Hand-over after the visit to a university robotics laboratory

The group trains steering software for catheter work on silicone vessel models. It needs a bench robot that feeds a guidewire in and out and twists it about its own axis, as a surgeon's fingers do. It is research equipment, never used on patients. The group and its partners will take about three a year.

What it must do:
- Take wires of 0.36 to 0.89 mm (0.014 to 0.035 inch), 1.5 m long, and run them in without a pause.
- Push and pull with 5 N, but never press a snagged wire with more than 8 N.
- Reach 40 mm/s on long runs. Steering is done at a few mm/s.
- Twist the 0.89 mm wire at least 450 degrees each way from centre.
- Let the user lay a wire in or lift it out from the side, with or without power. Cameras and students must see the wire where it is driven.
- Carry a stop button that works even if the software hangs and takes a 100 N slap. After a stop from full speed the wire may run on 2 mm at most, and it must keep its twist when the power goes.

Where it stands:
- Within 400 mm across the wire, 220 mm along it and 250 mm high, stop button included, wire and plugs not. At most 2.5 kg, as it is carried between rooms.
- Sometimes free on a table, sometimes on an optical breadboard with M6 holes on a 25 mm grid.
- Indoors, with occasional drips of saline.
- The vessel model's own sheath, on an adjustable stand, receives the wire in front.
- Supply is a 12 V desk adapter with a 5.5 x 2.1 mm barrel plug. Commands come over USB.

They can spend about 1,200 dollars on parts and shop time for each robot. They expect to adjust and repair it themselves with hex keys.

The designer's answer:

**What the wire asks for**

The hard case is 5 N on a slippery wire that must also turn at least 450 degrees each way and come out sideways. If one driven surface grips the wire at a friction of 0.2, it needs 5 / 0.2 = 25 N of pinch. That 25 N loads everything that holds the two gripping surfaces together.

**Feeding without a pause, twisting without a ring**

A chuck on a slide would grip well. Within 220 mm of depth it has perhaps 150 mm of stroke, so a 1.5 m wire takes ten strokes and nine regrips. Two rollers that pinch the wire run endlessly, so I take rollers.

For the twist, the whole roller head could turn round the wire. With a gearmotor beside the roller, its far corner lies about 100 mm from the wire and sweeps a 200 mm circle. That fits the height, but the ring bearing hides the nip, and the motor's leads wind up by more than a turn each way. Instead, both rollers slide along their axes in opposite directions and roll the wire between them. Each moves 4 mm each way, so the 0.89 mm wire turns 2 x 4 / 0.89 = 9 rad, or 515 degrees. The wire itself stays in place.

The treads are 12 mm wide, so at full stroke the wire is still 2 mm inside the edge. Both rollers overhang on the same side, which leaves the nip open and visible.

**A frame that three a year can pay for**

Milled side plates would be stiffer but need long machining for three sets. I use seven 200 mm lengths of 20 mm T-slot profile: four uprights, two crossbars in front and one behind. Acrylic gussets and strips brace them. An M6 screw in each crossbar end, its head in the upright's slot, clamps the bar against rolling. It rests on a spring pin that sets the height.

Each front crossbar carries a 9 mm miniature rail with one long block. The pinch acts up to 50 mm from the upper block's middle: 25 x 50 = 1.25 N m, a couple of about 42 N on the ends of a 30 mm block rated at 2.55 kN. Two dowel pins against each block's side square the carriage to its rail.

The carriages are PETG prints with walls, ribs and webs in one piece. A 1.5 mm stainless plate backs the lower one. They will creep, so the pinch must not depend on a fixed gap.

**A pinch that follows the wire**

The lower roller idles on a 6 mm shaft in two sealed, flanged bearings. These sit in a printed rocker that pivots 18 mm behind the shaft. A spring under the rocker's toe, 36 mm from the pivot, is squeezed from 25 to 12 mm at 1.08 N/mm and gives 14 N. The 2:1 lever makes that 28 N at the roller, less a little for the carriages' give. Each 0.1 mm of roller lift costs only 0.4 N.

A 0.89 mm wire leaves 0.35 mm between the treads, so it sinks in by 0.54 mm. Under about 0.55 mm the treads would meet and rub. For such wires a screw in the rocker, turned from the front, holds a small gap.

A cam lever hung from the toe opens the nip with a quarter turn and stays there, powered or not.

**Feed roller and motor**

The treads are hard rubber moulded on turned aluminium cores, 30 mm across. This is the only mould in the product. Pushing 5 N takes 5 x 0.015 + 0.03 of drag = 0.105 N m. A 37 mm brushed gearmotor rated at 0.7 N m and 35 rpm gives 55 mm/s and costs far less than a servo. The driver is trimmed to 0.13 N m, where the feed stalls at 6.5 N.

The roller sits directly on the motor shaft. An outboard bearing would close the open side. At full stroke the load is 20 mm beyond the bush: 25 x 20 / 21 mm³ = 24 MPa in the shaft. The bush is only 12 mm long, so its front edge sees about 67 N.

**One motor for two opposite slides**

Two linear actuators would have to be kept in step. One gearmotor with two racks, above and below a gear, moves both carriages equally by geometry.

An 18-tooth pinion drives a 30-tooth wheel between the racks. The wheel spreads the racks' screw lines to 41 mm, which lands them on both carriages' rear webs, and it runs on ball bearings, not in the motor's bush. One milled housing locates the motor boss, the bearings and the pins that guide the racks, so the meshes do not depend on the frame. An acrylic plate fixes it to the rear crossbar. The wheel's shaft runs on behind the housing.

The driver limits the motor to 0.4 N m, which gives 0.4 / 0.0072 = 56 N at the teeth. A spring between the carriages takes out the backlash. At its strongest it loads the motor with 2 x 6.8 x 0.0072 = 0.1 N m, and the motor needs 0.15 N m to be turned backward, so the twist stays without power. Rubber buffers end the travel 0.5 mm past the stroke. A steel flag on the upper rack and an inductive sensor give the home position.

**Stopping, wiring and the stand**

The latching button drops a relay that takes both motors off their drivers and shorts them, with no firmware involved. The button's housing stands on the base over four rubber pads, so a slap goes into the bench.

The controller hangs on an aluminium panel behind the rear crossbar, under a printed cover whose rim clamps the leads. The feed motor's leads are gripped at its carriage and hang in a loose loop. Every lead ends in a plug.

The base is a 350 x 175 mm acrylic sheet, 3 mm thick, on rubber pads, with M6 clearance holes at 275 x 50 mm for the breadboard. Its depth keeps the robot from tipping when a wire snags. On the point of tipping, each rear pad carries half the full 2.44 kg, or 12 N, 46 mm behind the feet. That would bend a 2 mm sheet by about 2.6 mm, more than the pads' whole height; the 3 mm sheet bends by 0.8 mm. A notch in the rear edge, 60 mm wide and 42 mm deep, frees the vents and drains of the board's cover, which would otherwise lie 2 mm above the sheet. Behind the nip, a small guide with two pins keeps the wire on the treads' middle. In front, the model's sheath does this; from its stand it has to reach 60 mm over the base.

**Order of assembly and service**

Each front crossbar is built up with rail, carriage and roller. The twist drive is meshed on the bench with both racks at mid stroke. Then come the rear frame, the front frame and the ties. The racks are then screwed to the carriages, through slots that take up height errors, and the backlash spring is hooked in after them. Rollers come off with one set screw.

**Check against the brief**

- Wire range and length: met, 0.36 to 0.89 mm and 1.5 m, as rollers have no end of stroke, but wires under 0.55 mm need the gap screw set by hand until the treads are harder. From then on it stays backed off.
- 5 N: at the limit on a 0.89 mm wire at a friction of 0.2, with 25.6 x 0.2 = 5.1 N when new, and missed with 4.9 N once the carriages have crept 0.3 mm. Slightly missed on a 0.55 mm one, where the idler lies 0.35 mm higher and the pinch is 1.5 N lower; creep takes more. Missed on a 0.36 mm wire, where the pinch is about 10 N and the grip 3.3 N even at a friction of 0.33. A wet hydrophilic wire slips sooner; to be tested. The treads must be harder, so that 25 N on a 0.36 mm wire leaves them apart, and the pinch spring softer and squeezed further; both have to be tested, as hard rubber may grip less.
- 8 N limit: stall set to 6.5 N, to be tested on a spring balance. Likely missed in a hard snag at full speed: the rotor holds about 0.2 J, or 8 N over 25 mm, so the push can rise until the wire slips, at 25 x 0.33 = 8.3 N on a wiped one. The feed roller needs a slip clutch set below 8 N.
- 40 mm/s: 55 mm/s unloaded; under 5 N to be tested.
- Twist: 515 degrees each way if the wire rolls without slip; to be tested.
- Side loading: missed in part. The nip opens to the side with or without power, but the front frame is closed, so one end of the wire must first pass through its window. Opening it takes a new, heavier frame; will the group accept threading one end?
- View: met from the front, where nothing covers the nip. Seen squarely from the side, an upright hides it.
- Stop and run-on: the relay needs no software; run-on is estimated at 1.2 mm, to be tested.
- Twist kept without power: met if the motor bought holds 0.15 N m, against the spring's 0.1 N m; to be measured.
- 100 N slap: to be tested.
- Size: met, 350 x 216 x 209 mm of the 400 x 220 x 250 allowed.
- Mass: to be weighed. The parts add up to about 2.4 kg: profiles 0.65, gearmotors and guides 0.56, bearing housing and panel 0.14, acrylic 0.30, prints 0.23, all else, with leads and board parts, 0.56. A 4 mm base would add 0.07 kg and bring the 2.44 kg to 2.51, so 3 mm is the most that 2.5 kg allows.
- Free standing: to be tested. It bears 18.6 N x 84 / 129 = 12.1 N before it tips, half above the 8 N limit. On a base 100 mm deep it would bear 18.6 x 46.5 / 129 = 6.7 N, barely above the stall. Both tipping sums take a weight of only 1.9 kg, to be on the safe side.
- Breadboard: met, as 275 and 50 mm are 11 and 2 steps of the 25 mm grid.
- 12 V and USB: not shown. The cover has openings for both plugs, but the board's power socket, USB module and firmware aren't in the model yet; they must be added and tested.
- Saline: to be tested. The ball bearings are sealed, but the motors are not, the board's cover is open at one corner, and rails and shafts must be wiped and oiled. That corner must be closed and the motors shielded from drips.
- Hex keys: missed in part. The push trimmer needs a screwdriver and a few nuts need a spanner. Will the group accept both tools, supplied with it?
- Cost: not costed. Stock profile, prints, laser-cut sheet, brushed motors and a single mould serve it. It must be priced against the 1,200 dollars before parts are ordered.

Two more things stay open. The printed carriages' creep must be measured under the pinch; past the 0.3 mm allowed for, they need thicker walls. The wear of the feed motor's bush must be worked out at 67 N; if it is too fast, a ball bearing beside the roller must take the load. The trade-offs I accept are no sensing of slip or force, and treads that touch when no wire is in. The robot is therefore homed and stored with the lever open.

The model that follows doesn't yet have the harder treads, the softer spring, the slip clutch, the guards against drips, or the board's power socket, USB module and firmware. Once these are in and the group has answered on threading the wire and on the tools, we will build one robot to test them, and release no more until it passes.

design.py (build123d, millimetres) builds the pieces and their assembly, and ends with product, the parts list, where each made piece names the folder of its shop programs. Its other words: bodies: what moves as one, the first standing still; joins: how the copies of a body hold; joints: a tree, each at 0 in the pose drawn; after: joints that move first; holds_by: the pair that keeps a setting, or hand, or load; stops: copies that meet at the end of a range; couples: gears, screws, belts and cables; springs: their two ends; cables: drawn only; order: each copy with the way it comes from, and how far; show: about six seconds of the product at work; comes_out: pulls right out; yearly: how many are made in a year; spec: the ratings, loads, sizes and flows of such a product; turn: leaves its place by turning; drives: what moves each axis; tools: tool points with their payload. Part 1 of 3:

FILE: design.py
"""Guidewire feeding robot: two rollers pinch a wire, turn to feed it, and slide against each other to twist it."""

import math

from build123d import *


# Holes for screws
M3, M4, M5, M6 = 3, 4, 5, 6
CLEAR_M3, CLEAR_M5, CLEAR_M6 = 3.4, 5.5, 6.6
WASHER_T = 0.5
NUT_AF, NUT_H, THIN_NUT_H = 5.5, 2.4, 1.5
INSERT_D, INSERT_L = 4, 4  # heat-set insert M3
EDGE = 0.3  # broken edges and lead-ins

# T-slot profile, series 20, slot 6
PROFILE, PROFILE_L, PROFILE_R, PROFILE_BORE = 20, 200, 1, 5
SLOT_W, SLOT_LIP, SLOT_ROOM, SLOT_DEEP, SLOT_WEB = 6.2, 1.6, 11.2, 6.1, 1.2
HALF = PROFILE / 2
END_SCREW_L, END_HEAD_D, END_THREAD, KEY_HOLE = 12, 10.5, 14, 5  # an M6 screw in each end of a crossbar, its head in the upright's slot, keeps the bar from rolling
REST_D, REST_L, REST_WALL = 3, 16, 0.6  # that head comes down on a spring pin in the upright, which sets the bar's height within 0.15
REST_DROP = (END_HEAD_D + REST_D) / 2

# Base, feet and frame
BASE_LEFT, BASE_L, BASE_W, BASE_T = -147.5, 350, 175, 3  # its right end carries the stop button; its depth keeps a snagged wire from tipping the rig
BAY_W, BAY_DEEP = 60, 42  # notch in its rear edge, under the vents and drains of the board's cover
GRIP_D, GRIP_T = 6, 2
BOLT_PITCH, BOLT_PAD_D = (275, 50), 18  # for M6 bolts into a breadboard of 25 mm grid, each over a rubber washer
PAD_T, PAD_RIM = 1, 1
SOLE_T, TAB_T, TAB_H, TAB_HOLE_Z, TAB_SINK_D = 3, 4, 34, 23, 10.5
TONGUE_W, TONGUE_DEEP, TONGUE_H = 5.6, 4, 8
SHEET = 3  # acrylic, the control panel and the stop housing
GUSSET_PITCH, GUSSET_R = 45, 5
FRAME_GAP = 56  # front frame to rear frame
LOW_BAR_Z, REAR_BAR_Z = 72, 107
BASE_TOP = GRIP_T + BASE_T
FOOT_Z = BASE_TOP + PAD_T
POST_X, POST_Z = PROFILE_L / 2 + HALF, FOOT_Z + SOLE_T

# Miniature guide, size 9, long block
RAIL_L, RAIL_W, RAIL_H, RAIL_WAIST = 150, 9, 6.5, 7.4
RAIL_PITCH, RAIL_HOLES, RAIL_HOLE, RAIL_SINK_D, RAIL_SINK = 20, 8, 3.5, 6, 3.5
GUIDE_H, BLOCK_GAP, BLOCK_W, BLOCK_L, BLOCK_CAP = 10, 2, 20, 29.9, 4.5
CAP_SCREW, CAP_SCREW_L, CAP_SCREW_Y, CAP_SCREW_Z = 1.6, 8, 7, 7.5
SPACER_H = 2.5  # between block and carriage
BLOCK_PITCH, BLOCK_THREAD = (16, 15), 3  # its screws enter 2.5, and stay clear of the holes' floors
DATUM_D, DATUM_L, DATUM_PITCH, DATUM_OUT = 3, 12, 27, 3.5  # two pins against the block's datum side square each carriage to its rail
PIN_PRESS = 0.02  # of a dowel pin in its reamed hole
STROKE, OVERTRAVEL = 4, 0.5  # of each carriage, each way, and on from there to its buffers

# Gearmotor 37 mm with encoder
GEARBOX_D, GEARBOX_L, CAN_D, CAN_L, CAP_D, CAP_L, CAP_WALL = 37, 26.5, 34.5, 30.8, 34.8, 13, 1
MOTOR_OFF, MOTOR_RING, MOTOR_THREAD, BOSS_D, BOSS_H, BUSH_SEAT = 7, 31, 3, 12, 6, 9  # its screws enter 2.5, since longer ones would reach the gears
SHAFT_D, SHAFT_FLAT, MOTOR_SHAFT_L, MOTOR_FLAT_L = 6, 2.5, 21, 12
BELL_H, ENCODER_D, LEAD_D, LEAD_PITCH, LEAD_OUT = 2.5, 31, 1.2, 1.4, 6  # under the cap
MOTOR_RPM, LIMIT_AMPS, LIMIT_NM = 35, 0.33, 0.4  # the drivers' current limit spares the gears, and a finger at the nip
PUSH_LIMIT, ROLLER_DRAG = 6.5, 0.03  # N, N m; a trimmer lowers the feed's current limit until it stalls at that push, which leaves a margin to the 8 N that a snagged wire may get
VOLTS, TWIST_VOLTS = 12, 5  # on 5 V the twist motor turns at 14.6 rpm at most, and its rotor holds 0.035 J, which the buffers take
LUG_W = 12  # grips the feed motor's leads

# Rollers and wire
ROLLER_D, TREAD_W, TREAD_EDGE, CORE_D, ROLLER_L = 30, 12, 0.5, 23, 20
HUB_D, NOSE_D, NOSE_H, ROLLER_SCREW_Z = 17, 8, 0.5, 3.75
NIP = 0.35  # between the treads, which yield round the wire under the pinch
PINCH = 25  # N; it grips a wiped wire with 8 N at a friction of 0.33, and with the rated 5 N at 0.2
WIRE_D, WIRE_FRONT, WIRE_BACK, TIP_R, TIP_ANGLE, TIP_ROLL = 0.89, 61, 265, 8, 80, -10

# The nip is open, and the wire is laid in from the side. Behind, it drops between two ground pins on the rear crossbar, which lead it to the
# treads' middle and leave its height free; in front, the sheath of the vessel model leads it
GATE_GAP, GATE_PIN_D, GATE_PIN_L, GATE_PIN_IN, GATE_STAGGER, GATE_DROP = 1.2, 2, 16, 8, 4, 1.5
GATE_W, GATE_L, GATE_SCREW, GATE_FOOT, GATE_KEY_X, GATE_KEY_H = 8, 10, 12, 18, (3.5, 8.5), 1.2

# Carriages; each has its origin in line with the middle of its guide block
CARRIAGE, CARRIAGE_FAR = 60, -33
CARRIAGE_NEAR = CARRIAGE_FAR + CARRIAGE
UPPER_X, LOWER_X = 15, 19
ROOF_T, MOTOR_WALL, UPPER_H, FEED_DROP, BOSS_HOLE = 4, 3, 44, 30, 12.4
FLOOR_T, IDLER_WALL, LOWER_H, IDLER_RISE, WALL_HOLE = 3, 4, 30, 18, 19
CARRIAGE_EDGE = 0.6
SPARE_D, SPARE_PITCH, SPARE_Y = 5.3, 40, (-21, -11)
ROOF_SINK_D, ROOF_SINK = 6.4, 1
WEB_Y, WEB_T, UPPER_WEB_H = 27, 5, 16  # rear webs that the racks are screwed to
SILL_W, SILL_H = 6, 9  # under the lower rack
SADDLE_Y, SADDLE_H, SADDLE_PLAY = -18, 10, 0.6  # stiffens the roof against the pinch
KEEL_Y, KEEL_H, KEEL_SINK_D = 9, 5, 7.6  # the floor is thicker behind, where it takes the datum pins
BACKING_T, BACKING_L, BACKING_Y = 1.5, 48, (-11, 27)  # steel plate that carries the floor

# Idler shaft, its flanged bearings (outside, width, flange, flange width, inner ring) and what retains it
IDLER_L, FLAT_L = 100, 6.5
IDLER_BEARING = (15, 5, 17, 1.2, 8.4)
IDLER_SEAT = IDLER_BEARING[0] - 0.03  # a press fit
RING_D, RING_T, SLEEVE_L, WASHER_BORE, THRUST_T = 8, 0.5, 6, 6.2, 1.5
WAVE_D, WAVE_T = 9.5, 0.7  # a wave washer takes the end play out of each roller; it is drawn as a ring of its fitted height
CLIP_GROOVE, CLIP_D, CLIP_T, GROOVE_W = 5, 11, 0.7, 0.8  # DIN 6799

# The idler turns in a rocker between the lower carriage's walls. A spring under the rocker's toe alone sets the pinch: it is free to lift
# the idler 1.3 further, at 0.4 N less for each 0.1 mm. That covers the carriages' give (0.45, which leaves 25.6 N), their creep (0.3),
# a thinner wire and the crossbars' spacing
PIVOT_Y, PIVOT_PLAY, ARM_T, ARM_R, SPINE_T = 18, 0.03, 4, 10, 12
FLANGE_GAP = 0.6  # the far bearing's flange swings past the printed wall
TOE_AT, TOE_R, TOE_Z, TOE_T, TOE_DROP = (14, -18), 5, 15, 5, 4
CUP_D, CUP_BORE, EYE_SLOT = 13, 9.8, 7.2
PINCH_WIRE, PINCH_D, PINCH_COILS, PINCH_FREE = 0.8, 9, 6, 25  # 1.08 N/mm, 14 N as fitted, on twice the idler's lever
TOE_LEVER = PIVOT_Y - TOE_AT[1]

# A wire under 0.55 sinks so far into the treads that they would rub on each other as they slide. For such a wire, the gap screw in the
# rocker's spine is turned in from the front, against the carriage's rear web, until light shows between the treads. It is drawn backed off
GAP_X, GAP_Z, GAP_BOSS, GAP_SCREW_L, GAP_CLEAR, GAP_PITCH = 11, 9, 8, 12, 1, 0.5

# Release: a cam lever on an eye bolt that hangs from the toe. Shut, it lies CAM_GAP clear of the floor. A quarter turn down, with 7 N, takes it
# past centre onto its nose, and holds the treads 1.8 apart, for changing the wire, for homing and for storage
CAM_GAP, CAM_LOW, CAM_HIGH, CAM_HEEL, CAM_R, CAM_W, CAM_TURN = 3, 4.5, 10, 3.5, 2, 8, 90
LEVER_L, LEVER_T, LEVER_W, LEVER_ROOT, LEVER_HOOK = 28, 3, 5, 5.5, 4
EYE_L, EYE_D, EYE_T, EYE_PLAY, EYE_ROOM, CAM_PIN_D = 30, 6.5, 3, 0.1, 7.2, 3
FRICTION_D, FRICTION_T = 6, 0.6  # a curved washer beside the eye keeps the lever up; it is drawn as a ring of its fitted height

# Heights, from the lower rail up to the top crossbar
FLOOR_Z = LOW_BAR_Z + HALF + GUIDE_H + SPACER_H + BACKING_T
IDLER_Z = FLOOR_Z + IDLER_RISE
FEED_Z = IDLER_Z + ROLLER_D + NIP
ROOF_Z = FEED_Z + FEED_DROP
TOP_BAR_Z = ROOF_Z + SPACER_H + GUIDE_H + HALF
MOTOR_X = UPPER_X + CARRIAGE_NEAR - MOTOR_WALL
ROLLER_X = LOWER_X + CARRIAGE_NEAR + IDLER_BEARING[3]
WIRE_X, WIRE_Z = ROLLER_X + ROLLER_L - TREAD_W / 2, (FEED_Z + IDLER_Z) / 2
IDLER_X = ROLLER_X + ROLLER_L - IDLER_L
ARM_FAR, ARM_NEAR = CARRIAGE_FAR + IDLER_WALL + IDLER_BEARING[3] + FLANGE_GAP, CARRIAGE_NEAR - SLEEVE_L  # the rocker's outer faces
SLEEVE_X = (LOWER_X + ARM_FAR - IDLER_BEARING[3] - SLEEVE_L, ROLLER_X - SLEEVE_L)
IDLER_GROOVE = SLEEVE_X[0] - WAVE_T - CLIP_T - IDLER_X

# Twist drive: the motor's pinion turns a wheel that lies between two racks. One housing, reamed in one set-up, locates the motor's
# boss, the wheel's bearings and the pins that the racks run on; all three meshes hold to 0.08 of the 0.13 or more that they allow
MODULE, PINION_TEETH, WHEEL_TEETH, GEAR_W, BACKLASH, PRESSURE = 0.8, 18, 30, 5, 0.06, 20
GEAR_HUB_D, GEAR_HUB_L, GEAR_SCREW_Z, GEAR_NOSE_D, WHEEL_NOSE_H = 12, 6, 7.4, 7.6, 2.4
WHEEL_X, WHEEL_RISE, COUNTER_L = 31, 25.5, 124
WHEEL_Z = REAR_BAR_Z + HALF + WHEEL_RISE
TOOTH, PINION_R, WHEEL_R = math.pi * MODULE, MODULE * PINION_TEETH / 2, MODULE * WHEEL_TEETH / 2
GEAR_Y, PLATE_Y = WEB_Y + WEB_T, FRAME_GAP - HALF
RACK_GAPS, RACK_BACK, RACK_LINE, RACK_HOLES, RACK_SET = (-17, 4), 15, 8.5, (-40, 7), 2  # from the wheel's mesh

# Two pins guide each rack, and meet a urethane buffer at each end of its window. The buffers stop the driven carriages within 1,
# with the wire still on the treads
PINS_X, PIN_D, PIN_L, PIN_SHORT, PIN_PLAY, BUFFER_D = (-17.5, -7.5), 4, 24, 0.5, 0.06, 4
RACK_COAT = 0.025  # hard anodising; the window is cut wider by it, and has PIN_PLAY once coated

# Home: a steel flag on the upper rack has one edge, which passes the sensor's axis at mid stroke. It covers the sensor on the whole
# of one side and not at all on the other
SENSOR_D, SENSOR_L, SENSOR_GAP, SENSOR_AT, SCREW_WAY = 6.5, 30, 0.8, (-40, 30), 6.6
FLAG_T, FLAG_W, FLAG_LUG, FLAG_BRIDGE, FLAG_CLEAR = 1.5, 12, 4.5, 4, 1.5

# Bearing housing and twist plate
COUNTER_BEARING = (10, 3, 11.2, 0.6, 7.4)
COUNTER_SEAT, PIN_SEAT, BOSS_SEAT = COUNTER_BEARING[0] - 0.01, PIN_D - PIN_PRESS, BOSS_D + 0.03
HOUSING_X, HOUSING_TOP, HOUSING_L, HOUSING_R, NECK_R, POCKET_D, POCKET_FLOOR = (-48, -2), 37, 12, 8, 6, 38, 6
PLATE_WING, PLATE_SHOULDER = (20, -10), (1, 14.5)  # ends of the plate's slanted edge, from the wheel's axis
PLATE_FOOT, PLATE_HEEL, PLATE_SCREWS, PLATE_R, PLATE_PLAY = (-57, 14), -48, (-47, -5), 2, 0.6
PINION_REACH = PLATE_Y + POCKET_FLOOR - GEAR_Y  # from the gearbox's face to the pinion's front; the hub is inward, its screw 8.4 from the shaft's end, on the flat
PINION_NOSE_H = PINION_REACH - GEAR_W - GEAR_HUB_L - THRUST_T - BOSS_H
COUNTER_GROOVE = PLATE_Y + HOUSING_L + COUNTER_BEARING[3] + RING_T - GEAR_Y

# Spring between the carriages, of 3 to 6.8 N, which takes the backlash out of the twist drive. It puts 0.1 N m at most on the
# gearmotor, which takes 0.15 N m to turn backward, so the wire stays as it is when the power goes
SPRING_WIRE, SPRING_D, SPRING_COILS, SPRING_FREE, SPRING_Y, SPRING_Z = 0.6, 6, 30, 28, 19.5, 134.5
RIB_W, RIB_Y, HOOK_SCREW_L = 8, CARRIAGE / 2 - WEB_T, 12
HOOKS_X = (MOTOR_X - RIB_W / 2, LOWER_X + CARRIAGE_FAR + RIB_W / 2)
SPRING_FROM, SPRING_TO = HOOKS_X[1] - (M3 + SPRING_WIRE) / 2, HOOKS_X[0] + (M3 + SPRING_WIRE) / 2

# Stop button, in a housing on the base, at the rollers' end and clear of the frame
STOP_AT, STOP_HOLE, STOP_D, STOP_COLLAR, STOP_HEAD, STOP_RISE, STOP_TRAVEL, STOP_DEEP = (175, 5), 16.2, 16, 20, 30, 27, 4, 28
STOP_NECK, STOP_TABS, STOP_TAB_L, STOP_LEAD_D = 9.5, 13, 6, 1.5
POD_W, POD_H, POD_R, POD_SCREWS, POD_BOSS_D, POD_PADS, POD_NOTCH_Y = 48, 44, 6, 38, 9, (42, 42), 13

# Control panel, controller and its cover
PANEL_W, PANEL_BOTTOM, PANEL_KNEES, PANEL_TOP, PANEL_R, PANEL_SCREWS = 82, 7, ((-68, 83), (-82, 69)), (-34, 22), 2, (-22, 13)
HORN_BACK, HORN_NECK, HORN_EYE, HORN_PLAY = -4, (27, 132), 7, 0.3  # its horn catches a knock on the twist motor or the countershaft
BOARD_L, BOARD_W, BOARD_T, BOARD_R, BOARD_PITCH, BOARD_HOLE, BOARD_AT, STANDOFF_L = 76, 52, 1.6, 2, (68, 44), 3.2, (-41, 36), 10
PANEL_Y = FRAME_GAP + HALF
BOARD_Y = PANEL_Y + SHEET + STANDOFF_L
XH_PITCH, XH_W, XH_H, XH_WALL, XH_FLOOR, PLUG_H, PLUG_GRIP = 2.5, 5.8, 7, 0.8, 2, 7.8, 0.04  # JST XH
SOCKET_Y, SOCKET_TURN, SOCKET_X = 21, 180, {"twist": -20, "home": -4.8, "feed": 10.4, "stop": 24.4}
JACK_Y, USB_Y, PORT_W, PORT_Z = -10, -8.5, 13, (11.5, 25)
COVER_Y, COVER_H, COVER_WALL, COVER_SCREWS, COVER_BOSS_D, COVER_SCREW_L = (-29, 45), 32, 2, ((-31, 40), (20, 40)), 7, 35
SENSOR_LEAD_D, STOP_NOTCH_Y, LEAD_GRIP = 2.4, 8, 0.1  # notches in the rims of the cover and the stop housing squeeze the leads by LEAD_GRIP
VENT_W, VENT_L, VENT_PITCH, VENTS = 2, 18, 8, 7
TRIMMER_AT, TRIMMER_HOLE = (-18, -21.5), 5

X, Y, Z = Vector(1, 0, 0), Vector(0, 1, 0), Vector(0, 0, 1)
UP, DOWN = (Align.CENTER, Align.CENTER, Align.MIN), (Align.CENTER, Align.CENTER, Align.MAX)
CORNER = (Align.MIN, Align.CENTER, Align.MIN)


def polar(radius, angle):
    return radius * math.cos(math.radians(angle)), radius * math.sin(math.radians(angle))


def grid(pitch):
    return [(x * pitch[0] / 2, y * pitch[1] / 2) for x in (-1, 1) for y in (-1, 1)]


def rims(part, *heights):
    """The round edges of a turned piece at these heights."""
    return [e for e in part.edges().filter_by(GeomType.CIRCLE) if any(abs(e.center().Z - z) < 1e-6 for z in heights)]


# ---------------------------------------------------------------- frame


def profile_outline():
    """Corners of the T-slot section, counterclockwise, each with its radius."""
    lip, floor = HALF - SLOT_LIP, HALF - SLOT_DEEP
    flank = [(HALF, SLOT_W / 2, 0.3), (lip, SLOT_W / 2, 0.3), (lip, SLOT_ROOM / 2, 0.4), (SLOT_ROOM / 2 + SLOT_WEB, SLOT_ROOM / 2, 1), (floor, floor - SLOT_WEB, 1.5)]
    side = [(x, -y, r) for x, y, r in flank] + flank[::-1] + [(HALF, HALF, PROFILE_R)]
    return [(x * c - y * s, x * s + y * c, r) for c, s in ((1, 0), (0, 1), (-1, 0), (0, -1)) for x, y, r in side]


def profile_section():
    with BuildSketch() as section:
        Polygon(*[(x, y) for x, y, _ in profile_outline()], align=None)
        for radius in sorted({r for *_, r in profile_outline()}):
            fillet([v for v in section.vertices() if any(r == radius and math.dist((x, y), (v.X, v.Y)) < 1e-6 for x, y, r in profile_outline())], radius)
        Circle(PROFILE_BORE / 2, mode=Mode.SUBTRACT)
    return section.sketch


def make_profile():
    """A crossbar, tapped at both ends."""
    section = profile_section()
    with BuildPart() as profile:
        extrude(section, PROFILE_L)
        with Locations((0, 0, 0), (0, 0, PROFILE_L - END_THREAD)):
            Cylinder(M6 / 2, END_THREAD, align=UP, mode=Mode.SUBTRACT)
    return profile.part


FRONT_KEYS, REAR_KEYS = (LOW_BAR_Z - POST_Z, TOP_BAR_Z - POST_Z), (REAR_BAR_Z - POST_Z,)


def upright(heights):
    """A key reaches each crossbar's end screw through a hole in the floor of the slot; the hole under it takes the rest pin."""
    section = profile_section()
    with BuildPart() as profile:
        extrude(section, PROFILE_L)
        with Locations(*[Plane((HALF, 0, z), Y, X) for z in heights]):
            Hole(KEY_HOLE / 2)
        with Locations(*[Plane((HALF, 0, z - REST_DROP), Y, X) for z in heights]):
            Hole(REST_D / 2)
    return profile.part


def make_front_upright():
    return upright(FRONT_KEYS)


def make_rear_upright():
    return upright(REAR_KEYS)


def make_gusset():
    reach = GUSSET_PITCH + HALF
    with BuildPart() as gusset:
        with BuildSketch() as outline:
            Polygon((-HALF, -HALF), (reach, -HALF), (reach, HALF), (HALF, reach), (-HALF, reach), align=None)
            fillet(outline.vertices(), GUSSET_R)
            with Locations((0, 0), (GUSSET_PITCH, 0), (0, GUSSET_PITCH)):
                Circle(CLEAR_M5 / 2, mode=Mode.SUBTRACT)
        extrude(amount=SHEET)
    return gusset.part


def make_tie_strip():
    with BuildPart() as strip:
        with BuildSketch():
            RectangleRounded(FRAME_GAP + PROFILE, PROFILE, 0.5)
            with GridLocations(FRAME_GAP, 0, 2, 1):
                Circle(CLEAR_M5 / 2, mode=Mode.SUBTRACT)
        extrude(amount=SHEET)
    return strip.part


def make_foot():
    with BuildPart() as foot:
        with Locations((0, -TAB_T / 2)):
            Box(PROFILE, PROFILE + TAB_T, SOLE_T, align=UP)
        with Locations((0, -HALF - TAB_T / 2)):
            Box(PROFILE, TAB_T, TAB_H, align=UP)
        chamfer(foot.edges().filter_by(Axis.Z).group_by(Axis.Y)[0], 0.6)
        with Locations((0, 0, SOLE_T)), GridLocations(PROFILE - TONGUE_DEEP - 1, 0, 2, 1):  # tongues in the side slots
            Box(TONGUE_DEEP, TONGUE_W, TONGUE_H, align=UP)
        chamfer(foot.edges().filter_by_position(Axis.Z, SOLE_T + TONGUE_H, SOLE_T + TONGUE_H).filter_by(Axis.X), 0.8)
        with Locations(Plane.XZ.offset(HALF + TAB_T) * Pos(0, TAB_HOLE_Z)):
            CounterBoreHole(CLEAR_M5 / 2, TAB_SINK_D / 2, TAB_T - SHEET, TAB_T)
    return foot.part


def make_foot_pad():
    with BuildPart() as pad:
        with BuildSketch(), Locations((0, -(TAB_T + PAD_RIM) / 2)):
            Rectangle(PROFILE, PROFILE + TAB_T + PAD_RIM)
        extrude(amount=PAD_T)
    return pad.part


POD_HOLES = [(0, side * POD_SCREWS / 2) for side in (-1, 1)]
BOLT_HOLES = [(x, FRAME_GAP / 2 + y) for x, y in grid(BOLT_PITCH)]


def make_base_sheet():
    with BuildPart() as base:
        with BuildSketch() as outline:
            with Locations((BASE_LEFT, FRAME_GAP / 2)):
                Rectangle(BASE_L, BASE_W, align=(Align.MIN, Align.CENTER))
            with Locations((BOARD_AT[0], (FRAME_GAP + BASE_W) / 2)):
                Rectangle(BAY_W, 2 * BAY_DEEP, mode=Mode.SUBTRACT)
            fillet(outline.vertices(), 2)
            with Locations(STOP_AT), Locations(*POD_HOLES):
                Circle(CLEAR_M3 / 2, mode=Mode.SUBTRACT)
            with Locations(*BOLT_HOLES):
                Circle(CLEAR_M6 / 2, mode=Mode.SUBTRACT)
        extrude(amount=BASE_T)
    return base.part


# ---------------------------------------------------------------- carriages and rollers


DATUM_HOLES = [(side * DATUM_PITCH / 2, (BLOCK_W + DATUM_D) / 2) for side in (-1, 1)]


def spare_holes(*sides):
    return [(side * SPARE_PITCH / 2, y) for side in sides for y in SPARE_Y]


def insert_places(carriage_x, z):
    """Where a rack's screws enter a carriage's rear web."""
    return [Location(Plane((WHEEL_X + x - carriage_x, GEAR_Y, z), X, Y)) for x in RACK_HOLES]


def make_upper_carriage():
    """The roof's top lies on z = 0; the motor wall hangs from its near end."""
    inner, lug_end = CARRIAGE_NEAR - MOTOR_WALL, MOTOR_OFF - FEED_DROP - 4.3 * LEAD_PITCH
    with BuildPart() as carriage:
        with Locations((CARRIAGE_FAR, 0, -ROOF_T)):
            Box(CARRIAGE, CARRIAGE, ROOF_T, align=CORNER)
        with BuildSketch(Plane.YZ.offset(CARRIAGE_FAR)):
            with Locations((SADDLE_Y, -ROOF_T)):
                Rectangle(WEB_Y - SADDLE_Y, SADDLE_H, align=(Align.MIN, Align.MAX))
            with Locations((0, MOTOR_OFF - FEED_DROP)):
                Circle(GEARBOX_D / 2 + SADDLE_PLAY, mode=Mode.SUBTRACT)
        extrude(amount=CARRIAGE)
        with Locations((inner, 0, -UPPER_H)):
            Box(MOTOR_WALL, CARRIAGE, UPPER_H, align=CORNER)
        front = carriage.faces().sort_by(Axis.Y)[0].edges()
        chamfer([front.sort_by(Axis.X)[-1], front.sort_by(Axis.Z)[-1], carriage.edges().filter_by(Axis.Y).group_by(Axis.Z)[-1].sort_by(Axis.X)[-1]], CARRIAGE_EDGE)
        with Locations((CARRIAGE_FAR, WEB_Y + WEB_T / 2, -UPPER_WEB_H)):
            Box(CARRIAGE, WEB_T, UPPER_WEB_H, align=CORNER)
        with Locations((CARRIAGE_FAR - LUG_W, WEB_Y + WEB_T / 2, lug_end)):
            Box(LUG_W, WEB_T, -lug_end, align=CORNER)
        with Locations((inner - GEARBOX_L - CAN_L - LEAD_OUT, WEB_Y + WEB_T / 2, lug_end)):  # the six leads are pushed up into its slit
            Box(LEAD_D, WEB_T, 7.5 * LEAD_PITCH, align=UP, mode=Mode.SUBTRACT)
        chamfer(carriage.edges().filter_by(Axis.Y).filter_by_position(Axis.Z, lug_end - 0.01, lug_end + 0.01), 0.8)
        with Locations((inner - RIB_W, RIB_Y + WEB_T / 2, -UPPER_H)):  # rib that stiffens the wall and takes the spring's post
            Box(RIB_W, WEB_T, UPPER_H, align=CORNER)
        with Locations(Plane((inner - RIB_W / 2, RIB_Y, SPRING_Z - ROOF_Z), X, -Y)):
            Hole(INSERT_D / 2)
        with BuildSketch(Plane.YZ.offset(inner)):  # face of a 37 mm gearmotor
            with Locations((0, -FEED_DROP)):
                Circle(BOSS_HOLE / 2)
            with Locations((0, MOTOR_OFF - FEED_DROP)), PolarLocations(MOTOR_RING / 2, 6):
                Circle(CLEAR_M3 / 2)
        extrude(amount=MOTOR_WALL, mode=Mode.SUBTRACT)
        with Locations(Plane((0, 0, -ROOF_T - SADDLE_H), X, -Z)):
            with Locations(*grid(BLOCK_PITCH)):  # face of a size 9 guide block
                CounterBoreHole(CLEAR_M3 / 2, ROOF_SINK_D / 2, SADDLE_H + ROOF_SINK, SADDLE_H + ROOF_T)
        with BuildSketch():
            with Locations(*spare_holes(-1, 1)):
                Circle(SPARE_D / 2)
            with Locations(*DATUM_HOLES):
                Circle((DATUM_D - PIN_PRESS) / 2)
        extrude(amount=-ROOF_T - SADDLE_H, mode=Mode.SUBTRACT)
        with Locations(*insert_places(UPPER_X, WHEEL_Z + WHEEL_R + RACK_LINE - ROOF_Z)):
            Cylinder(INSERT_D / 2, GEAR_Y - RIB_Y, align=DOWN, mode=Mode.SUBTRACT)
    return carriage.part


def make_lower_carriage():
    """The floor's underside lies on z = 0; the walls at its ends carry the rocker's pivot."""
    walls = (CARRIAGE_FAR, CARRIAGE_NEAR - IDLER_WALL)
    with BuildPart() as carriage:
        with Locations((CARRIAGE_FAR, 0, 0)):
            Box(CARRIAGE, CARRIAGE, FLOOR_T, align=CORNER)
        with Locations(*[(x, 0, 0) for x in walls]):
            Box(IDLER_WALL, CARRIAGE, LOWER_H, align=CORNER)
        front = carriage.faces().sort_by(Axis.Y)[0].edges().sort_by(Axis.X)
        chamfer([front[0], front[-1]], CARRIAGE_EDGE)
        with Locations((CARRIAGE_FAR, WEB_Y + WEB_T / 2, 0)):
            Box(CARRIAGE, WEB_T, LOWER_H, align=CORNER)
        with Locations((CARRIAGE_FAR, KEEL_Y, 0)):
            Box(CARRIAGE, WEB_Y - KEEL_Y, KEEL_H, align=(Align.MIN, Align.MIN, Align.MIN))
        with Locations((CARRIAGE_FAR, GEAR_Y + SILL_W / 2, 0)):
            Box(CARRIAGE, SILL_W, SILL_H, align=CORNER)
        with Locations((CARRIAGE_FAR, RIB_Y + WEB_T / 2, 0)):  # rib that takes the spring's post
            Box(RIB_W, WEB_T, SPRING_Z - FLOOR_Z + RIB_W / 2, align=CORNER)
        with Locations(Plane((CARRIAGE_FAR + RIB_W / 2, RIB_Y, SPRING_Z - FLOOR_Z), X, -Y)):
            Hole(INSERT_D / 2)
        with BuildSketch(Plane.YZ.offset(CARRIAGE_FAR)):
            with Locations((0, IDLER_RISE)):
                Circle(WALL_HOLE / 2)
            with Locations((PIVOT_Y, IDLER_RISE)):
                Circle((SHAFT_D - PIN_PRESS) / 2)
        extrude(amount=CARRIAGE, mode=Mode.SUBTRACT)
        chamfer([e for e in carriage.edges().filter_by(GeomType.CIRCLE) if min(abs(e.arc_center.X - x) for x in (CARRIAGE_FAR, CARRIAGE_NEAR)) < 1e-6], 2 * EDGE)
        with BuildSketch(Plane.XY.offset(FLOOR_T)), Locations(TOE_AT):  # cup for the pinch spring; its rim stops the open rocker
            Circle(CUP_D / 2)
            Circle(CUP_BORE / 2, mode=Mode.SUBTRACT)
        extrude(amount=TOE_Z - TOE_DROP - FLOOR_T)
        with Locations(*[(x, y, KEEL_H) for x, y in grid(BLOCK_PITCH)]):  # face of a size 9 guide block
            CounterBoreHole(CLEAR_M3 / 2, KEEL_SINK_D / 2, KEEL_H - FLOOR_T, KEEL_H)
        with BuildSketch():
            with Locations(*spare_holes(-1)):
                Circle(SPARE_D / 2)
            with Locations(*DATUM_HOLES):
                Circle((DATUM_D - PIN_PRESS) / 2)
            with Locations(TOE_AT):
                SlotOverall(EYE_SLOT, CLEAR_M3, rotation=90)
        extrude(amount=KEEL_H, mode=Mode.SUBTRACT)
        with Locations(*insert_places(LOWER_X, WHEEL_Z - WHEEL_R - RACK_LINE - FLOOR_Z)):
            Cylinder(INSERT_D / 2, GEAR_Y - RIB_Y, align=DOWN, mode=Mode.SUBTRACT)
    return carriage.part


def make_backing_plate():
    with BuildPart() as plate:
        with BuildSketch():
            with Locations((0, BACKING_Y[0])):
                RectangleRounded(BACKING_L, BACKING_Y[1] - BACKING_Y[0], 2, align=(Align.CENTER, Align.MIN))
            with Locations(*grid(BLOCK_PITCH), *DATUM_HOLES):
                Circle(CLEAR_M3 / 2, mode=Mode.SUBTRACT)
        extrude(amount=BACKING_T)
    return plate.part


def make_idler_rocker():
    """The idler's axis is the x axis. Two arms on a spine carry its bearings; the near one runs on into the toe."""
    inner, toe_z = ARM_NEAR - ARM_T, TOE_Z - IDLER_RISE
    left, front, back = TOE_AT[0] - TOE_R, TOE_AT[1] - TOE_R, TOE_AT[1] + TOE_R / 2
    with BuildPart() as rocker:
        with BuildSketch(Plane.YZ.offset(ARM_FAR), Plane.YZ.offset(inner)):
            Circle(ARM_R)
            Rectangle(PIVOT_Y, 2 * ARM_R, align=(Align.MIN, Align.CENTER))
        extrude(amount=ARM_T)
        with Locations((CARRIAGE_FAR + IDLER_WALL + WAVE_T, PIVOT_Y, -ARM_R)):  # a wave washer holds the spine against the near wall
            Box(CARRIAGE - 2 * IDLER_WALL - WAVE_T, SPINE_T, 2 * ARM_R, align=CORNER)
        chamfer(rocker.edges().filter_by(Axis.X).group_by(Axis.Y)[-1], 1)
        with BuildSketch(Plane.XY.offset(toe_z)):
            Polygon((ARM_NEAR, 0), (inner, 0), (inner, back + inner - left), (left, back), (left, front), (ARM_NEAR, front), align=None)
        extrude(amount=TOE_T)
        with BuildSketch(Plane.YZ.offset(CARRIAGE_FAR)):
            Circle(IDLER_SEAT / 2)  # seats of two F696 bearings
            with Locations((PIVOT_Y, 0)):
                Circle((SHAFT_D + PIVOT_PLAY) / 2)
        extrude(amount=CARRIAGE, mode=Mode.SUBTRACT)
        mouths = [e for e in rocker.edges().filter_by(GeomType.CIRCLE) if e.radius < ARM_R - 1]
        chamfer([e for e in mouths if not ARM_FAR + 1 < e.arc_center.X < ARM_NEAR - 1], EDGE)
        with Locations((*TOE_AT, toe_z + TOE_T)):  # the eye bolt draws its insert onto a shoulder
            CounterBoreHole(CLEAR_M3 / 2, INSERT_D / 2, INSERT_L, TOE_T)
        with Locations((GAP_X, PIVOT_Y, GAP_Z)):
            Box(GAP_BOSS, SPINE_T, GAP_BOSS)
        with Locations(Plane((GAP_X, PIVOT_Y + SPINE_T / 2, GAP_Z), X, Y)):  # the gap screw presses its insert onto a shoulder
            CounterBoreHole(CLEAR_M3 / 2, INSERT_D / 2, INSERT_L, SPINE_T)
    return rocker.part


def make_release_lever():
    """Its pin lies on the y axis, and its nose points along +x. The faces of its fork meet the bolt's shank at both ends of the quarter turn."""
    knee, under, half = LEVER_HOOK - LEVER_L, CAM_LOW - LEVER_T, CAM_W / 2
    with BuildPart() as lever:
        with BuildSketch(Plane.XZ) as side:
            Polygon((CAM_HIGH, -CAM_HEEL), (CAM_HIGH, CAM_LOW), (knee, CAM_LOW), (-LEVER_L, CAM_LOW - LEVER_HOOK), (LEVER_T / 2 - LEVER_L, under - LEVER_HOOK + 1),
                    (knee + 1, under), (-LEVER_ROOT - CAM_HEEL - under, under), (-LEVER_ROOT, -CAM_HEEL), align=None)
            fillet(side.vertices().group_by(Axis.X)[-1].sort_by(Axis.Y)[-1], CAM_R)
            fillet(side.vertices().filter_by_position(Axis.X, -LEVER_L, -LEVER_ROOT), 1)
            Circle((CAM_PIN_D - PIN_PRESS) / 2, mode=Mode.SUBTRACT)
        extrude(amount=half, both=True)
        with BuildSketch():  # the handle tapers away from the crossbar
            Polygon((-LEVER_ROOT, half), (-LEVER_L, half), (-LEVER_L, LEVER_W - half), align=None)
        extrude(amount=CAM_LOW, both=True, mode=Mode.SUBTRACT)
        with BuildSketch(Plane.XZ.offset(-EYE_T / 2)):
            Circle(EYE_ROOM / 2)
            with Locations((-M3 / 2, -M3 / 2)):
                Rectangle(2 * CAM_HIGH, CAM_HIGH, align=Align.MIN)
            with Locations((0, -CAM_HEEL)):
                Rectangle(EYE_ROOM, CAM_HEEL, align=(Align.CENTER, Align.MIN))
        extrude(amount=EYE_T + FRICTION_T, mode=Mode.SUBTRACT)
    return lever.part


def coil(outside, wire, length):
    """A coil spring is drawn as a tube of its fitted length"""
    with BuildPart() as spring:
        with BuildSketch():
            Circle(outside / 2)
            Circle(outside / 2 - wire, mode=Mode.SUBTRACT)
        extrude(amount=length)
    return spring.part


def make_pinch_spring():
    return coil(PINCH_D, PINCH_WIRE, TOE_Z - FLOOR_T)


def make_roller_core():
    with BuildPart() as core:
        Cylinder(NOSE_D / 2, NOSE_H, align=UP)  # bears, through a sleeve, on a bearing's inner ring only
        with Locations((0, 0, NOSE_H)):
            Cylinder(HUB_D / 2, ROLLER_L - NOSE_H, align=UP)
        with Locations((0, 0, ROLLER_L)):
            Cylinder(CORE_D / 2, TREAD_W, align=DOWN)  # knurled and primed for the tread
        Cylinder(SHAFT_D / 2, ROLLER_L, align=UP, mode=Mode.SUBTRACT)  # 6 H7
        chamfer([e for e in rims(core, 0, NOSE_H, ROLLER_L) if round(2 * e.radius) in (SHAFT_D, HUB_D)], EDGE)
        with Locations(Plane((0, 0, ROLLER_SCREW_Z), X, Y)):
            Cylinder(M4 / 2, HUB_D, align=UP, mode=Mode.SUBTRACT)
    return core.part


def make_tread():
    with BuildPart() as tread:
        Cylinder(ROLLER_D / 2, TREAD_W, align=UP)
        chamfer(rims(tread, 0, TREAD_W), TREAD_EDGE)
        Cylinder(CORE_D / 2, TREAD_W, align=UP, mode=Mode.SUBTRACT)
    return tread.part


GATE_H = WIRE_Z - GATE_DROP - REAR_BAR_Z - HALF
GATE_HOLES = [(side * (GATE_GAP + GATE_PIN_D) / 2, -side * GATE_STAGGER / 2) for side in (-1, 1)]


def make_wire_guide():
    """Stands on the rear crossbar, keyed in its slot; the wire passes over it, between its two pins."""
    with BuildPart() as guide:
        with BuildSketch(Plane.XZ) as side:
            Rectangle(GATE_FOOT, SHEET, align=Align.MIN)
            Rectangle(GATE_W, GATE_H, align=(Align.CENTER, Align.MIN))
            fillet([v for v in side.vertices() if math.dist((v.X, v.Y), (GATE_W / 2, SHEET)) < 1e-6], 2)
        extrude(amount=GATE_L / 2, both=True)
        chamfer(guide.edges().filter_by(Axis.X).group_by(Axis.Z)[-1], 1)  # the wire's tail may sag over these
        with Locations((GATE_KEY_X[0], 0)):
            Box(GATE_KEY_X[1] - GATE_KEY_X[0], TONGUE_W, GATE_KEY_H, align=(Align.MIN, Align.CENTER, Align.MAX))
        with Locations((GATE_SCREW, 0)):
            Hole(CLEAR_M5 / 2)
        with Locations(*GATE_HOLES):
            Hole((GATE_PIN_D - PIN_PRESS) / 2)
    return guide.part


def shaft(length, groove, flat):
    """A 6 mm shaft with the groove for an E-clip and a flat for a set screw."""
    with BuildPart() as rod:
        Cylinder(SHAFT_D / 2, length, align=UP)
        chamfer(rims(rod, 0, length), EDGE)
        with BuildSketch(Plane.XY.offset(groove)):
            Circle(SHAFT_D)
            Circle(CLIP_GROOVE / 2, mode=Mode.SUBTRACT)
        extrude(amount=GROOVE_W, mode=Mode.SUBTRACT)
        with Locations((0, SHAFT_FLAT + SHAFT_D / 2, flat)):
            Box(SHAFT_D, SHAFT_D, FLAT_L, mode=Mode.SUBTRACT)
    return rod.part


IDLER_SHAFT = (IDLER_L, IDLER_GROOVE, IDLER_L - ROLLER_L + ROLLER_SCREW_Z + 0.5)
COUNTERSHAFT = (COUNTER_L, COUNTER_GROOVE + CLIP_T - GROOVE_W, GEAR_SCREW_Z)


def make_idler_shaft():
    return shaft(*IDLER_SHAFT)


# ---------------------------------------------------------------- twist drive


def make_countershaft():
    return shaft(*COUNTERSHAFT)


def gear_outline(teeth):
    """Involute teeth; the first points along +x."""
    pitch = MODULE * teeth / 2
    base, root, tip = pitch * math.cos(math.radians(PRESSURE)), pitch - 1.25 * MODULE, pitch + MODULE

    def involute(radius):
        angle = math.acos(min(base / radius, 1))
        return math.tan(angle) - angle

    def half(radius):
        return math.degrees((TOOTH / 2 - BACKLASH) / (2 * pitch) + involute(pitch) - involute(radius))

    radii, step = [base + (tip - base) * (k / 5) ** 1.5 for k in range(6)], 360 / teeth
    with BuildSketch() as outline:
        with BuildLine():
            for middle in (k * step for k in range(teeth)):
                for side in (-1, 1):
                    Line(polar(root, middle + side * half(base)), polar(base, middle + side * half(base)))
                    Spline(*[polar(r, middle + side * half(r)) for r in radii])
                CenterArc((0, 0), tip, middle - half(tip), 2 * half(tip))
                CenterArc((0, 0), root, middle + half(base), step - 2 * half(base))
        make_face()
    return outline.sketch


def gear(teeth, nose):
    outline, length = gear_outline(teeth), GEAR_W + GEAR_HUB_L
    with BuildPart() as blank:
        extrude(outline, GEAR_W, dir=Z)
        with Locations((0, 0, GEAR_W)):
            Cylinder(GEAR_HUB_D / 2, GEAR_HUB_L, align=UP)
        chamfer(rims(blank, length), EDGE)
        Cylinder(GEAR_NOSE_D / 2, length + nose, align=UP)  # sets the gear's place, against a bearing's inner ring or the motor's thrust washer
        Cylinder(SHAFT_D / 2, length + nose, align=UP, mode=Mode.SUBTRACT)  # 6 H7
        chamfer([e for e in rims(blank, 0, length + nose) if abs(2 * e.radius - SHAFT_D) < 1e-6], EDGE)
        with Locations(Plane((0, 0, GEAR_SCREW_Z), X, Y)):
            Cylinder(M3 / 2, GEAR_HUB_D, align=UP, mode=Mode.SUBTRACT)
    return blank.part


def make_pinion():
    return gear(PINION_TEETH, PINION_NOSE_H)


def make_wheel():
    return gear(WHEEL_TEETH, WHEEL_NOSE_H)


RACK_ENDS = ((RACK_GAPS[0] - 0.5) * TOOTH, (RACK_GAPS[1] + 0.5) * TOOTH)
BUFFERS_X = [x + side * (STROKE + OVERTRAVEL + (PIN_D + BUFFER_D) / 2) for x, side in zip(PINS_X, (-1, 1))]


def make_rack():
    """The pitch line lies on y = 0, and the gap that meshes at mid stroke on x = 0."""
    slope, gap = math.tan(math.radians(PRESSURE)), TOOTH / 4 + BACKLASH / 2
    top, bottom = gap + MODULE * slope, gap - 1.25 * MODULE * slope
    with BuildPart() as rack:
        with BuildSketch():
            Polygon((RACK_ENDS[0], -RACK_BACK), (RACK_ENDS[1], -RACK_BACK), (RACK_ENDS[1], MODULE), (RACK_ENDS[0], MODULE), align=None)
            with Locations(*[(k * TOOTH, 0) for k in range(RACK_GAPS[0], RACK_GAPS[1] + 1)]):
                Polygon((-bottom, -1.25 * MODULE), (bottom, -1.25 * MODULE), (top, MODULE), (-top, MODULE), align=None, mode=Mode.SUBTRACT)
            with Locations(*[(x, -RACK_LINE) for x in RACK_HOLES]):  # slots that take up the carriage's height
                SlotCenterToCenter(RACK_SET, CLEAR_M3, rotation=90, mode=Mode.SUBTRACT)
            with Locations((sum(BUFFERS_X) / 2, -RACK_LINE)):  # window that runs on the two pins
                SlotCenterToCenter(BUFFERS_X[1] - BUFFERS_X[0], PIN_D + PIN_PLAY + RACK_COAT, mode=Mode.SUBTRACT)
        extrude(amount=GEAR_W / 2, both=True)
    return rack.part


# Places on the twist plate and the bearing housing, from the wheel's axis
PINION_AT = (-WHEEL_R - PINION_R, 0)
GEARBOX_AT = (PINION_AT[0] - MOTOR_OFF, 0)
GEARBOX_HOLES = [(GEARBOX_AT[0] + x, y) for x, y in (polar(MOTOR_RING / 2, 60 * k + 30) for k in range(6))]
PIN_HOLES = [(x, side * (WHEEL_R + RACK_LINE)) for side in (1, -1) for x in PINS_X]
SCREW_WAYS = [(x, side * (WHEEL_R + RACK_LINE)) for side in (1, -1) for x in RACK_HOLES]  # the racks' screws go in from behind
SENSOR_SCREW_Z = -HOUSING_L / 2
PLATE_HOLES = [(x, REAR_BAR_Z - WHEEL_Z) for x in PLATE_SCREWS]


def make_home_flag():
    """Lies under both screws of the upper rack, and bridges the pins."""
    (far, line), (near, _), (edge, eye) = *SCREW_WAYS[:2], SENSOR_AT
    low, high, top, arch = line - FLAG_LUG, line + FLAG_LUG, eye + FLAG_LUG, line + PIN_D / 2 + FLAG_CLEAR
    with BuildPart() as flag:
        with BuildSketch() as outline:
            Polygon((far - FLAG_LUG, low), (far + FLAG_LUG, low), (far + FLAG_LUG, arch), (near - FLAG_LUG, arch), (near - FLAG_LUG, low), (near + FLAG_LUG, low),
                    (near + FLAG_LUG, arch + FLAG_BRIDGE), (edge + FLAG_W, arch + FLAG_BRIDGE), (edge + FLAG_W, top), (edge, top), (edge, high), (far - FLAG_LUG, high), align=None)
            fillet(outline.vertices(), 1)
            with Locations(*SCREW_WAYS[:2]):
                Circle(CLEAR_M3 / 2, mode=Mode.SUBTRACT)
        extrude(amount=FLAG_T)
    return flag.part


def make_twist_plate():
    bar, (left, right) = REAR_BAR_Z - WHEEL_Z, PLATE_FOOT
    with BuildPart() as plate:
        with BuildSketch() as outline:
            Polygon((right, bar - HALF), (right, bar + HALF), PLATE_WING, PLATE_SHOULDER, (PLATE_SHOULDER[0], HOUSING_TOP), (PLATE_HEEL, HOUSING_TOP),
                    (PLATE_HEEL, PLATE_WING[1]), (left, bar + HALF), (left, bar - HALF), align=None)
            fillet(outline.vertices(), PLATE_R)
            for d, places in ((BOSS_D + PLATE_PLAY, [(0, 0), PINION_AT]), (CLEAR_M3, GEARBOX_HOLES), (PIN_D + PLATE_PLAY, PIN_HOLES), (CLEAR_M5, PLATE_HOLES),
                              (SENSOR_D + PLATE_PLAY, [SENSOR_AT, SCREW_WAYS[0], *SCREW_WAYS[2:]])):
                with Locations(*places):
                    Circle(d / 2, mode=Mode.SUBTRACT)
        extrude(amount=SHEET)
    return plate.part


def housing_outline():
    """A block round the motor that stands on the crossbar, with a boss round the wheel's bearings."""
    left, right = HOUSING_X
    with BuildSketch() as outline:
        with Locations((left, -WHEEL_RISE)):
            RectangleRounded(right - left, WHEEL_RISE + HOUSING_TOP, PLATE_R, align=Align.MIN)
        Circle(HOUSING_R)
        fillet([v for v in outline.vertices() if abs(v.X - right) < 1e-6 and abs(v.Y) < HOUSING_R], NECK_R)
    return outline.sketch


def make_bearing_housing():
    """Its front lies on z = 0, against the plate; the motor sits in a pocket in its back."""
    outline = housing_outline()
    with BuildPart() as housing:
        extrude(outline, HOUSING_L, dir=-Z)
        with Locations((*GEARBOX_AT, -POCKET_FLOOR)):
            Cylinder(POCKET_D / 2, HOUSING_L, align=DOWN, mode=Mode.SUBTRACT)
        Hole(COUNTER_SEAT / 2)  # seats of two MF106 bearings
        with Locations(PINION_AT):  # face of a 37 mm gearmotor
            Hole(BOSS_SEAT / 2)
        with Locations(*PIN_HOLES):
            Hole(PIN_SEAT / 2)
        chamfer([e for e in rims(housing, 0, -POCKET_FLOOR, -HOUSING_L) if e.is_closed and e.radius < HOUSING_R], EDGE)
        with Locations(*GEARBOX_HOLES):
            Hole(CLEAR_M3 / 2)
        with Locations(SENSOR_AT, *SCREW_WAYS[::2]):
            Hole(SCREW_WAY / 2)
        with Locations(Plane((*SENSOR_AT, SENSOR_SCREW_Z), X, Y)):
            Cylinder(M3 / 2, HOUSING_TOP, align=UP, mode=Mode.SUBTRACT)
    return housing.part


def make_preload_spring():
    return coil(SPRING_D, SPRING_WIRE, SPRING_TO - SPRING_FROM)  # a tension spring with a hook at each end


# ---------------------------------------------------------------- controller

BOARD_HOLES = [(BOARD_AT[0] + x, BOARD_AT[1] + z) for x, z in grid(BOARD_PITCH)]
COVER_HOLES = [(BOARD_AT[0] - x, BOARD_AT[1] + z) for x, z in COVER_SCREWS]

def make_control_panel():
    """Hangs from the rear crossbar; its horn cradles the twist motor and runs clear round the countershaft."""
    low, top, (left, right) = REAR_BAR_Z - HALF, REAR_BAR_Z + HALF, PANEL_TOP
    eye, crown = WHEEL_X + HORN_EYE, WHEEL_Z + HORN_EYE
    with BuildPart() as panel:
        with BuildSketch() as outline:
            Polygon((-PANEL_W, PANEL_BOTTOM), (0, PANEL_BOTTOM), (0, low), (right, low), (right, top), HORN_NECK, (eye, WHEEL_Z - HORN_EYE + 2), (eye, crown),
                    (HORN_BACK, crown), (HORN_BACK, top), (left, top), (left, low), *PANEL_KNEES, align=None)
            fillet(outline.vertices(), PANEL_R)
            for d, places in ((CLEAR_M5, [(x, REAR_BAR_Z) for x in PANEL_SCREWS]), (CLEAR_M3, BOARD_HOLES), (M3, COVER_HOLES), (SHAFT_D + 2 * HORN_PLAY, [(WHEEL_X, WHEEL_Z)]),
                              (GEARBOX_D + 2 * HORN_PLAY, [(WHEEL_X + GEARBOX_AT[0], WHEEL_Z)])):
                with Locations(*places):
                    Circle(d / 2, mode=Mode.SUBTRACT)
        extrude(amount=SHEET)
    return panel.part


def make_board_cover():
    """Its rim lies on z = 0, on the control panel, and clamps every lead to it; x and y are the board's."""
    (low, top), (sill, head), half = COVER_Y, PORT_Z, PORT_W / 2
    with BuildPart() as cover:
        with Locations((0, (low + top) / 2)):
            Box(PANEL_W, top - low, COVER_H, align=UP)
            fillet(cover.edges().filter_by(Axis.Z), COVER_WALL)
            Box(PANEL_W - 2 * COVER_WALL, top - low - 2 * COVER_WALL, COVER_H - COVER_WALL, align=UP, mode=Mode.SUBTRACT)
        with Locations(*COVER_SCREWS):
            Cylinder(COVER_BOSS_D / 2, COVER_H, align=UP)
            Hole(CLEAR_M3 / 2)
        for name, width, d in (("feed", 6 * LEAD_PITCH, LEAD_D), ("twist", 6 * LEAD_PITCH, LEAD_D), ("home", SENSOR_LEAD_D + 2 * LEAD_GRIP, SENSOR_LEAD_D)):
            with Locations((SOCKET_X[name], top)):
                Box(width, 2 * COVER_WALL, d - LEAD_GRIP, align=UP, mode=Mode.SUBTRACT)
        with Locations((-PANEL_W / 2, STOP_NOTCH_Y)):
            Box(2 * COVER_WALL, 2 * (STOP_LEAD_D + LEAD_GRIP), STOP_LEAD_D - LEAD_GRIP, align=UP, mode=Mode.SUBTRACT)
        with BuildSketch(Plane((PANEL_W / 2, JACK_Y, 0), Y, X), Plane((-PANEL_W / 2, USB_Y, 0), Y, X)):  # for a 5.5 x 2.1 barrel plug and a mini USB plug; gabled, to print
            Polygon((0, sill - half), (half, sill), (half, head), (-half, head), (-half, sill), align=None)
        extrude(amount=COVER_WALL, both=True, mode=Mode.SUBTRACT)
        with Locations((0, low, COVER_H / 2)), GridLocations(VENT_PITCH, 0, VENTS, 1):  # vents and drains, underneath
            Box(VENT_W, 2 * COVER_WALL, VENT_L, mode=Mode.SUBTRACT)
        with Locations(TRIMMER_AT):  # a screwdriver reaches the trimmer that limits the push
            Hole(TRIMMER_HOLE / 2)
    return cover.part


def make_stop_housing():
    """Stands on the base over four rubber pads, so that a slap goes straight into the bench."""
    with BuildPart() as housing:
        with BuildSketch():
            RectangleRounded(POD_W, POD_W, POD_R)
        extrude(amount=POD_H)
        chamfer(housing.edges().group_by(Axis.Z)[-1], 1)
        with BuildSketch():
            RectangleRounded(POD_W - 2 * SHEET, POD_W - 2 * SHEET, POD_R - SHEET)
            with Locations(*POD_HOLES):
                Circle(POD_BOSS_D / 2, mode=Mode.SUBTRACT)
        extrude(amount=POD_H - SHEET, mode=Mode.SUBTRACT)
        Hole(STOP_HOLE / 2)  # for a 16 mm panel button
        with Locations(*POD_HOLES):
            Cylinder(INSERT_D / 2, INSERT_L + 1.5, align=UP, mode=Mode.SUBTRACT)
        with Locations((-POD_W / 2, POD_NOTCH_Y)):
            Box(2 * SHEET, 2 * (STOP_LEAD_D + LEAD_GRIP), STOP_LEAD_D - LEAD_GRIP, align=UP, mode=Mode.SUBTRACT)
    return housing.part


def make_controller_board():
    with BuildPart() as board:
        with BuildSketch():
            RectangleRounded(BOARD_L, BOARD_W, BOARD_R)
            with Locations(*grid(BOARD_PITCH)):
                Circle(BOARD_HOLE / 2, mode=Mode.SUBTRACT)
        extrude(amount=BOARD_T)
    return board.part


# ---------------------------------------------------------------- bought: guides, gearmotors, bearings


def rail_section(play=0):
    w, n, h = RAIL_W / 2 + play, RAIL_WAIST / 2 + play, RAIL_H
    side = [(w, 0), (w, 0.45 * h), (n, 0.58 * h), (n, 0.68 * h), (w, 0.8 * h), (w, 0.95 * h + play), (w - 0.05 * h, h + play)]
    with BuildSketch(Plane.YZ) as section:
        Polygon(*side, *[(-y, z) for y, z in side[::-1]], align=None)
    return section.sketch


RAIL_HOLE_X = [(k - (RAIL_HOLES - 1) / 2) * RAIL_PITCH for k in range(RAIL_HOLES)]
CAP_SEATS = [Location(Plane((end * (BLOCK_L / 2 + BLOCK_CAP), side * CAP_SCREW_Y, CAP_SCREW_Z), Y, end * X)) for end in (1, -1) for side in (1, -1)]


def make_guide_rail():
    section = rail_section()
    with BuildPart() as rail:
        extrude(section, RAIL_L / 2, both=True)
        with Locations(*[(x, 0, RAIL_H) for x in RAIL_HOLE_X]):
            CounterBoreHole(RAIL_HOLE / 2, RAIL_SINK_D / 2, RAIL_SINK)
    return rail.part


def make_guide_block():
    track = rail_section(0.1)
    with BuildPart() as block:
        with Locations((0, 0, BLOCK_GAP)):
            Box(BLOCK_L, BLOCK_W, GUIDE_H - BLOCK_GAP, align=UP)
        chamfer(block.edges().filter_by(Axis.X), EDGE)
        with Locations((0, 0, GUIDE_H / 2)), GridLocations(0, BLOCK_W, 1, 2):  # a fine line along each side
            Box(BLOCK_L, 0.4, 0.4, mode=Mode.SUBTRACT)
        extrude(track, BLOCK_L, both=True, mode=Mode.SUBTRACT)
        with Locations(*[(x, y, GUIDE_H) for x, y in grid(BLOCK_PITCH)]):
            Cylinder(M3 / 2, BLOCK_THREAD + 0.5, align=DOWN, mode=Mode.SUBTRACT)
        with Locations(*CAP_SEATS):
            Cylinder(CAP_SCREW / 2, CAP_SCREW_L + 0.6, align=DOWN, mode=Mode.SUBTRACT)
    return block.part


def make_block_cap():
    """Turns the balls round at one end of the block, and carries the end seal on two screws."""
    track = rail_section(0.1)
    with BuildPart() as cap:
        with Locations((BLOCK_L / 2, 0, BLOCK_GAP)):
            Box(BLOCK_CAP - 0.8, BLOCK_W - 0.4, GUIDE_H - BLOCK_GAP - 0.4, align=CORNER)
            Box(BLOCK_CAP, BLOCK_W - 1.2, GUIDE_H - BLOCK_GAP - 0.8, align=CORNER)
        with Locations(*CAP_SEATS[:2]):
            Hole(CAP_SCREW / 2 + 0.1)
        extrude(track, BLOCK_L, both=True, mode=Mode.SUBTRACT)
    return cap.part


def make_gearbox():
    """Its face lies on z = 0 and its output on the z axis; its middle is toward -y."""
    with BuildPart() as gearbox:
        with Locations((0, -MOTOR_OFF)):
            Cylinder(GEARBOX_D / 2, GEARBOX_L, align=DOWN)
            chamfer(gearbox.edges().filter_by(GeomType.CIRCLE), EDGE)
            with PolarLocations(MOTOR_RING / 2, 6):
                Cylinder(M3 / 2, MOTOR_THREAD + 0.5, align=DOWN, mode=Mode.SUBTRACT)
        Cylinder(BUSH_SEAT / 2, BOSS_H, align=DOWN, mode=Mode.SUBTRACT)
    return gearbox.part


def make_output_bush():
    with BuildPart() as bush:
        Cylinder(BOSS_D / 2, BOSS_H, align=UP)
        chamfer(rims(bush, BOSS_H), EDGE)
        Cylinder(BUSH_SEAT / 2, BOSS_H, align=DOWN)
        Hole(SHAFT_D / 2 + 0.03)
    return bush.part


def make_motor_can():
    with BuildPart() as can:
        Cylinder(CAN_D / 2, CAN_L, align=DOWN)
        chamfer(rims(can, 0), 1)
        with Locations((0, 0, -CAN_L)):
            with PolarLocations(CAN_D / 2, 4, 20):  # crimps that hold the brush cap
                Box(1.2, 3, 1.5, align=UP, mode=Mode.SUBTRACT)
            Cylinder(CAP_D / 2 - CAP_WALL, BELL_H, align=DOWN)
    return can.part


def make_encoder():
    """Board with two Hall sensors and the pads for six leads, and the magnet on the motor's rear shaft."""
    with BuildPart() as encoder:
        Cylinder(ENCODER_D / 2, BOARD_T, align=DOWN)
        Cylinder(7, 7, align=DOWN)
        with Locations((0, 0, -BOARD_T)):
            with PolarLocations(9, 2, 135, 180):
                Box(1.5, 4, 5, align=DOWN)
            with Locations((ENCODER_D / 2 - 4, 0)):
                Box(3, 6 * LEAD_PITCH + 1, 3.5, align=DOWN)
    return encoder.part


def make_encoder_cap():
    with BuildPart() as cap:
        Cylinder(CAP_D / 2, CAP_L, align=DOWN)
        fillet(rims(cap, -CAP_L), 1)
        chamfer(rims(cap, 0), 0.4)
        Cylinder(CAP_D / 2 - CAP_WALL, CAP_L - CAP_WALL, align=DOWN, mode=Mode.SUBTRACT)
        with Locations((CAP_D / 2, 0, -LEAD_OUT)):  # way out for the leads
            Box(6, 6 * LEAD_PITCH + 1, 3, mode=Mode.SUBTRACT)
    return cap.part


def make_motor_shaft():
    with BuildPart() as output:
        with Locations((0, 0, MOTOR_SHAFT_L)):
            Cylinder(SHAFT_D / 2, MOTOR_SHAFT_L + BOSS_H - 0.1, align=DOWN)
        chamfer(rims(output, MOTOR_SHAFT_L), 0.5)
        with Locations((0, SHAFT_FLAT + SHAFT_D / 2, MOTOR_SHAFT_L)):
            Box(SHAFT_D, SHAFT_D, MOTOR_FLAT_L, align=DOWN, mode=Mode.SUBTRACT)
    return output.part
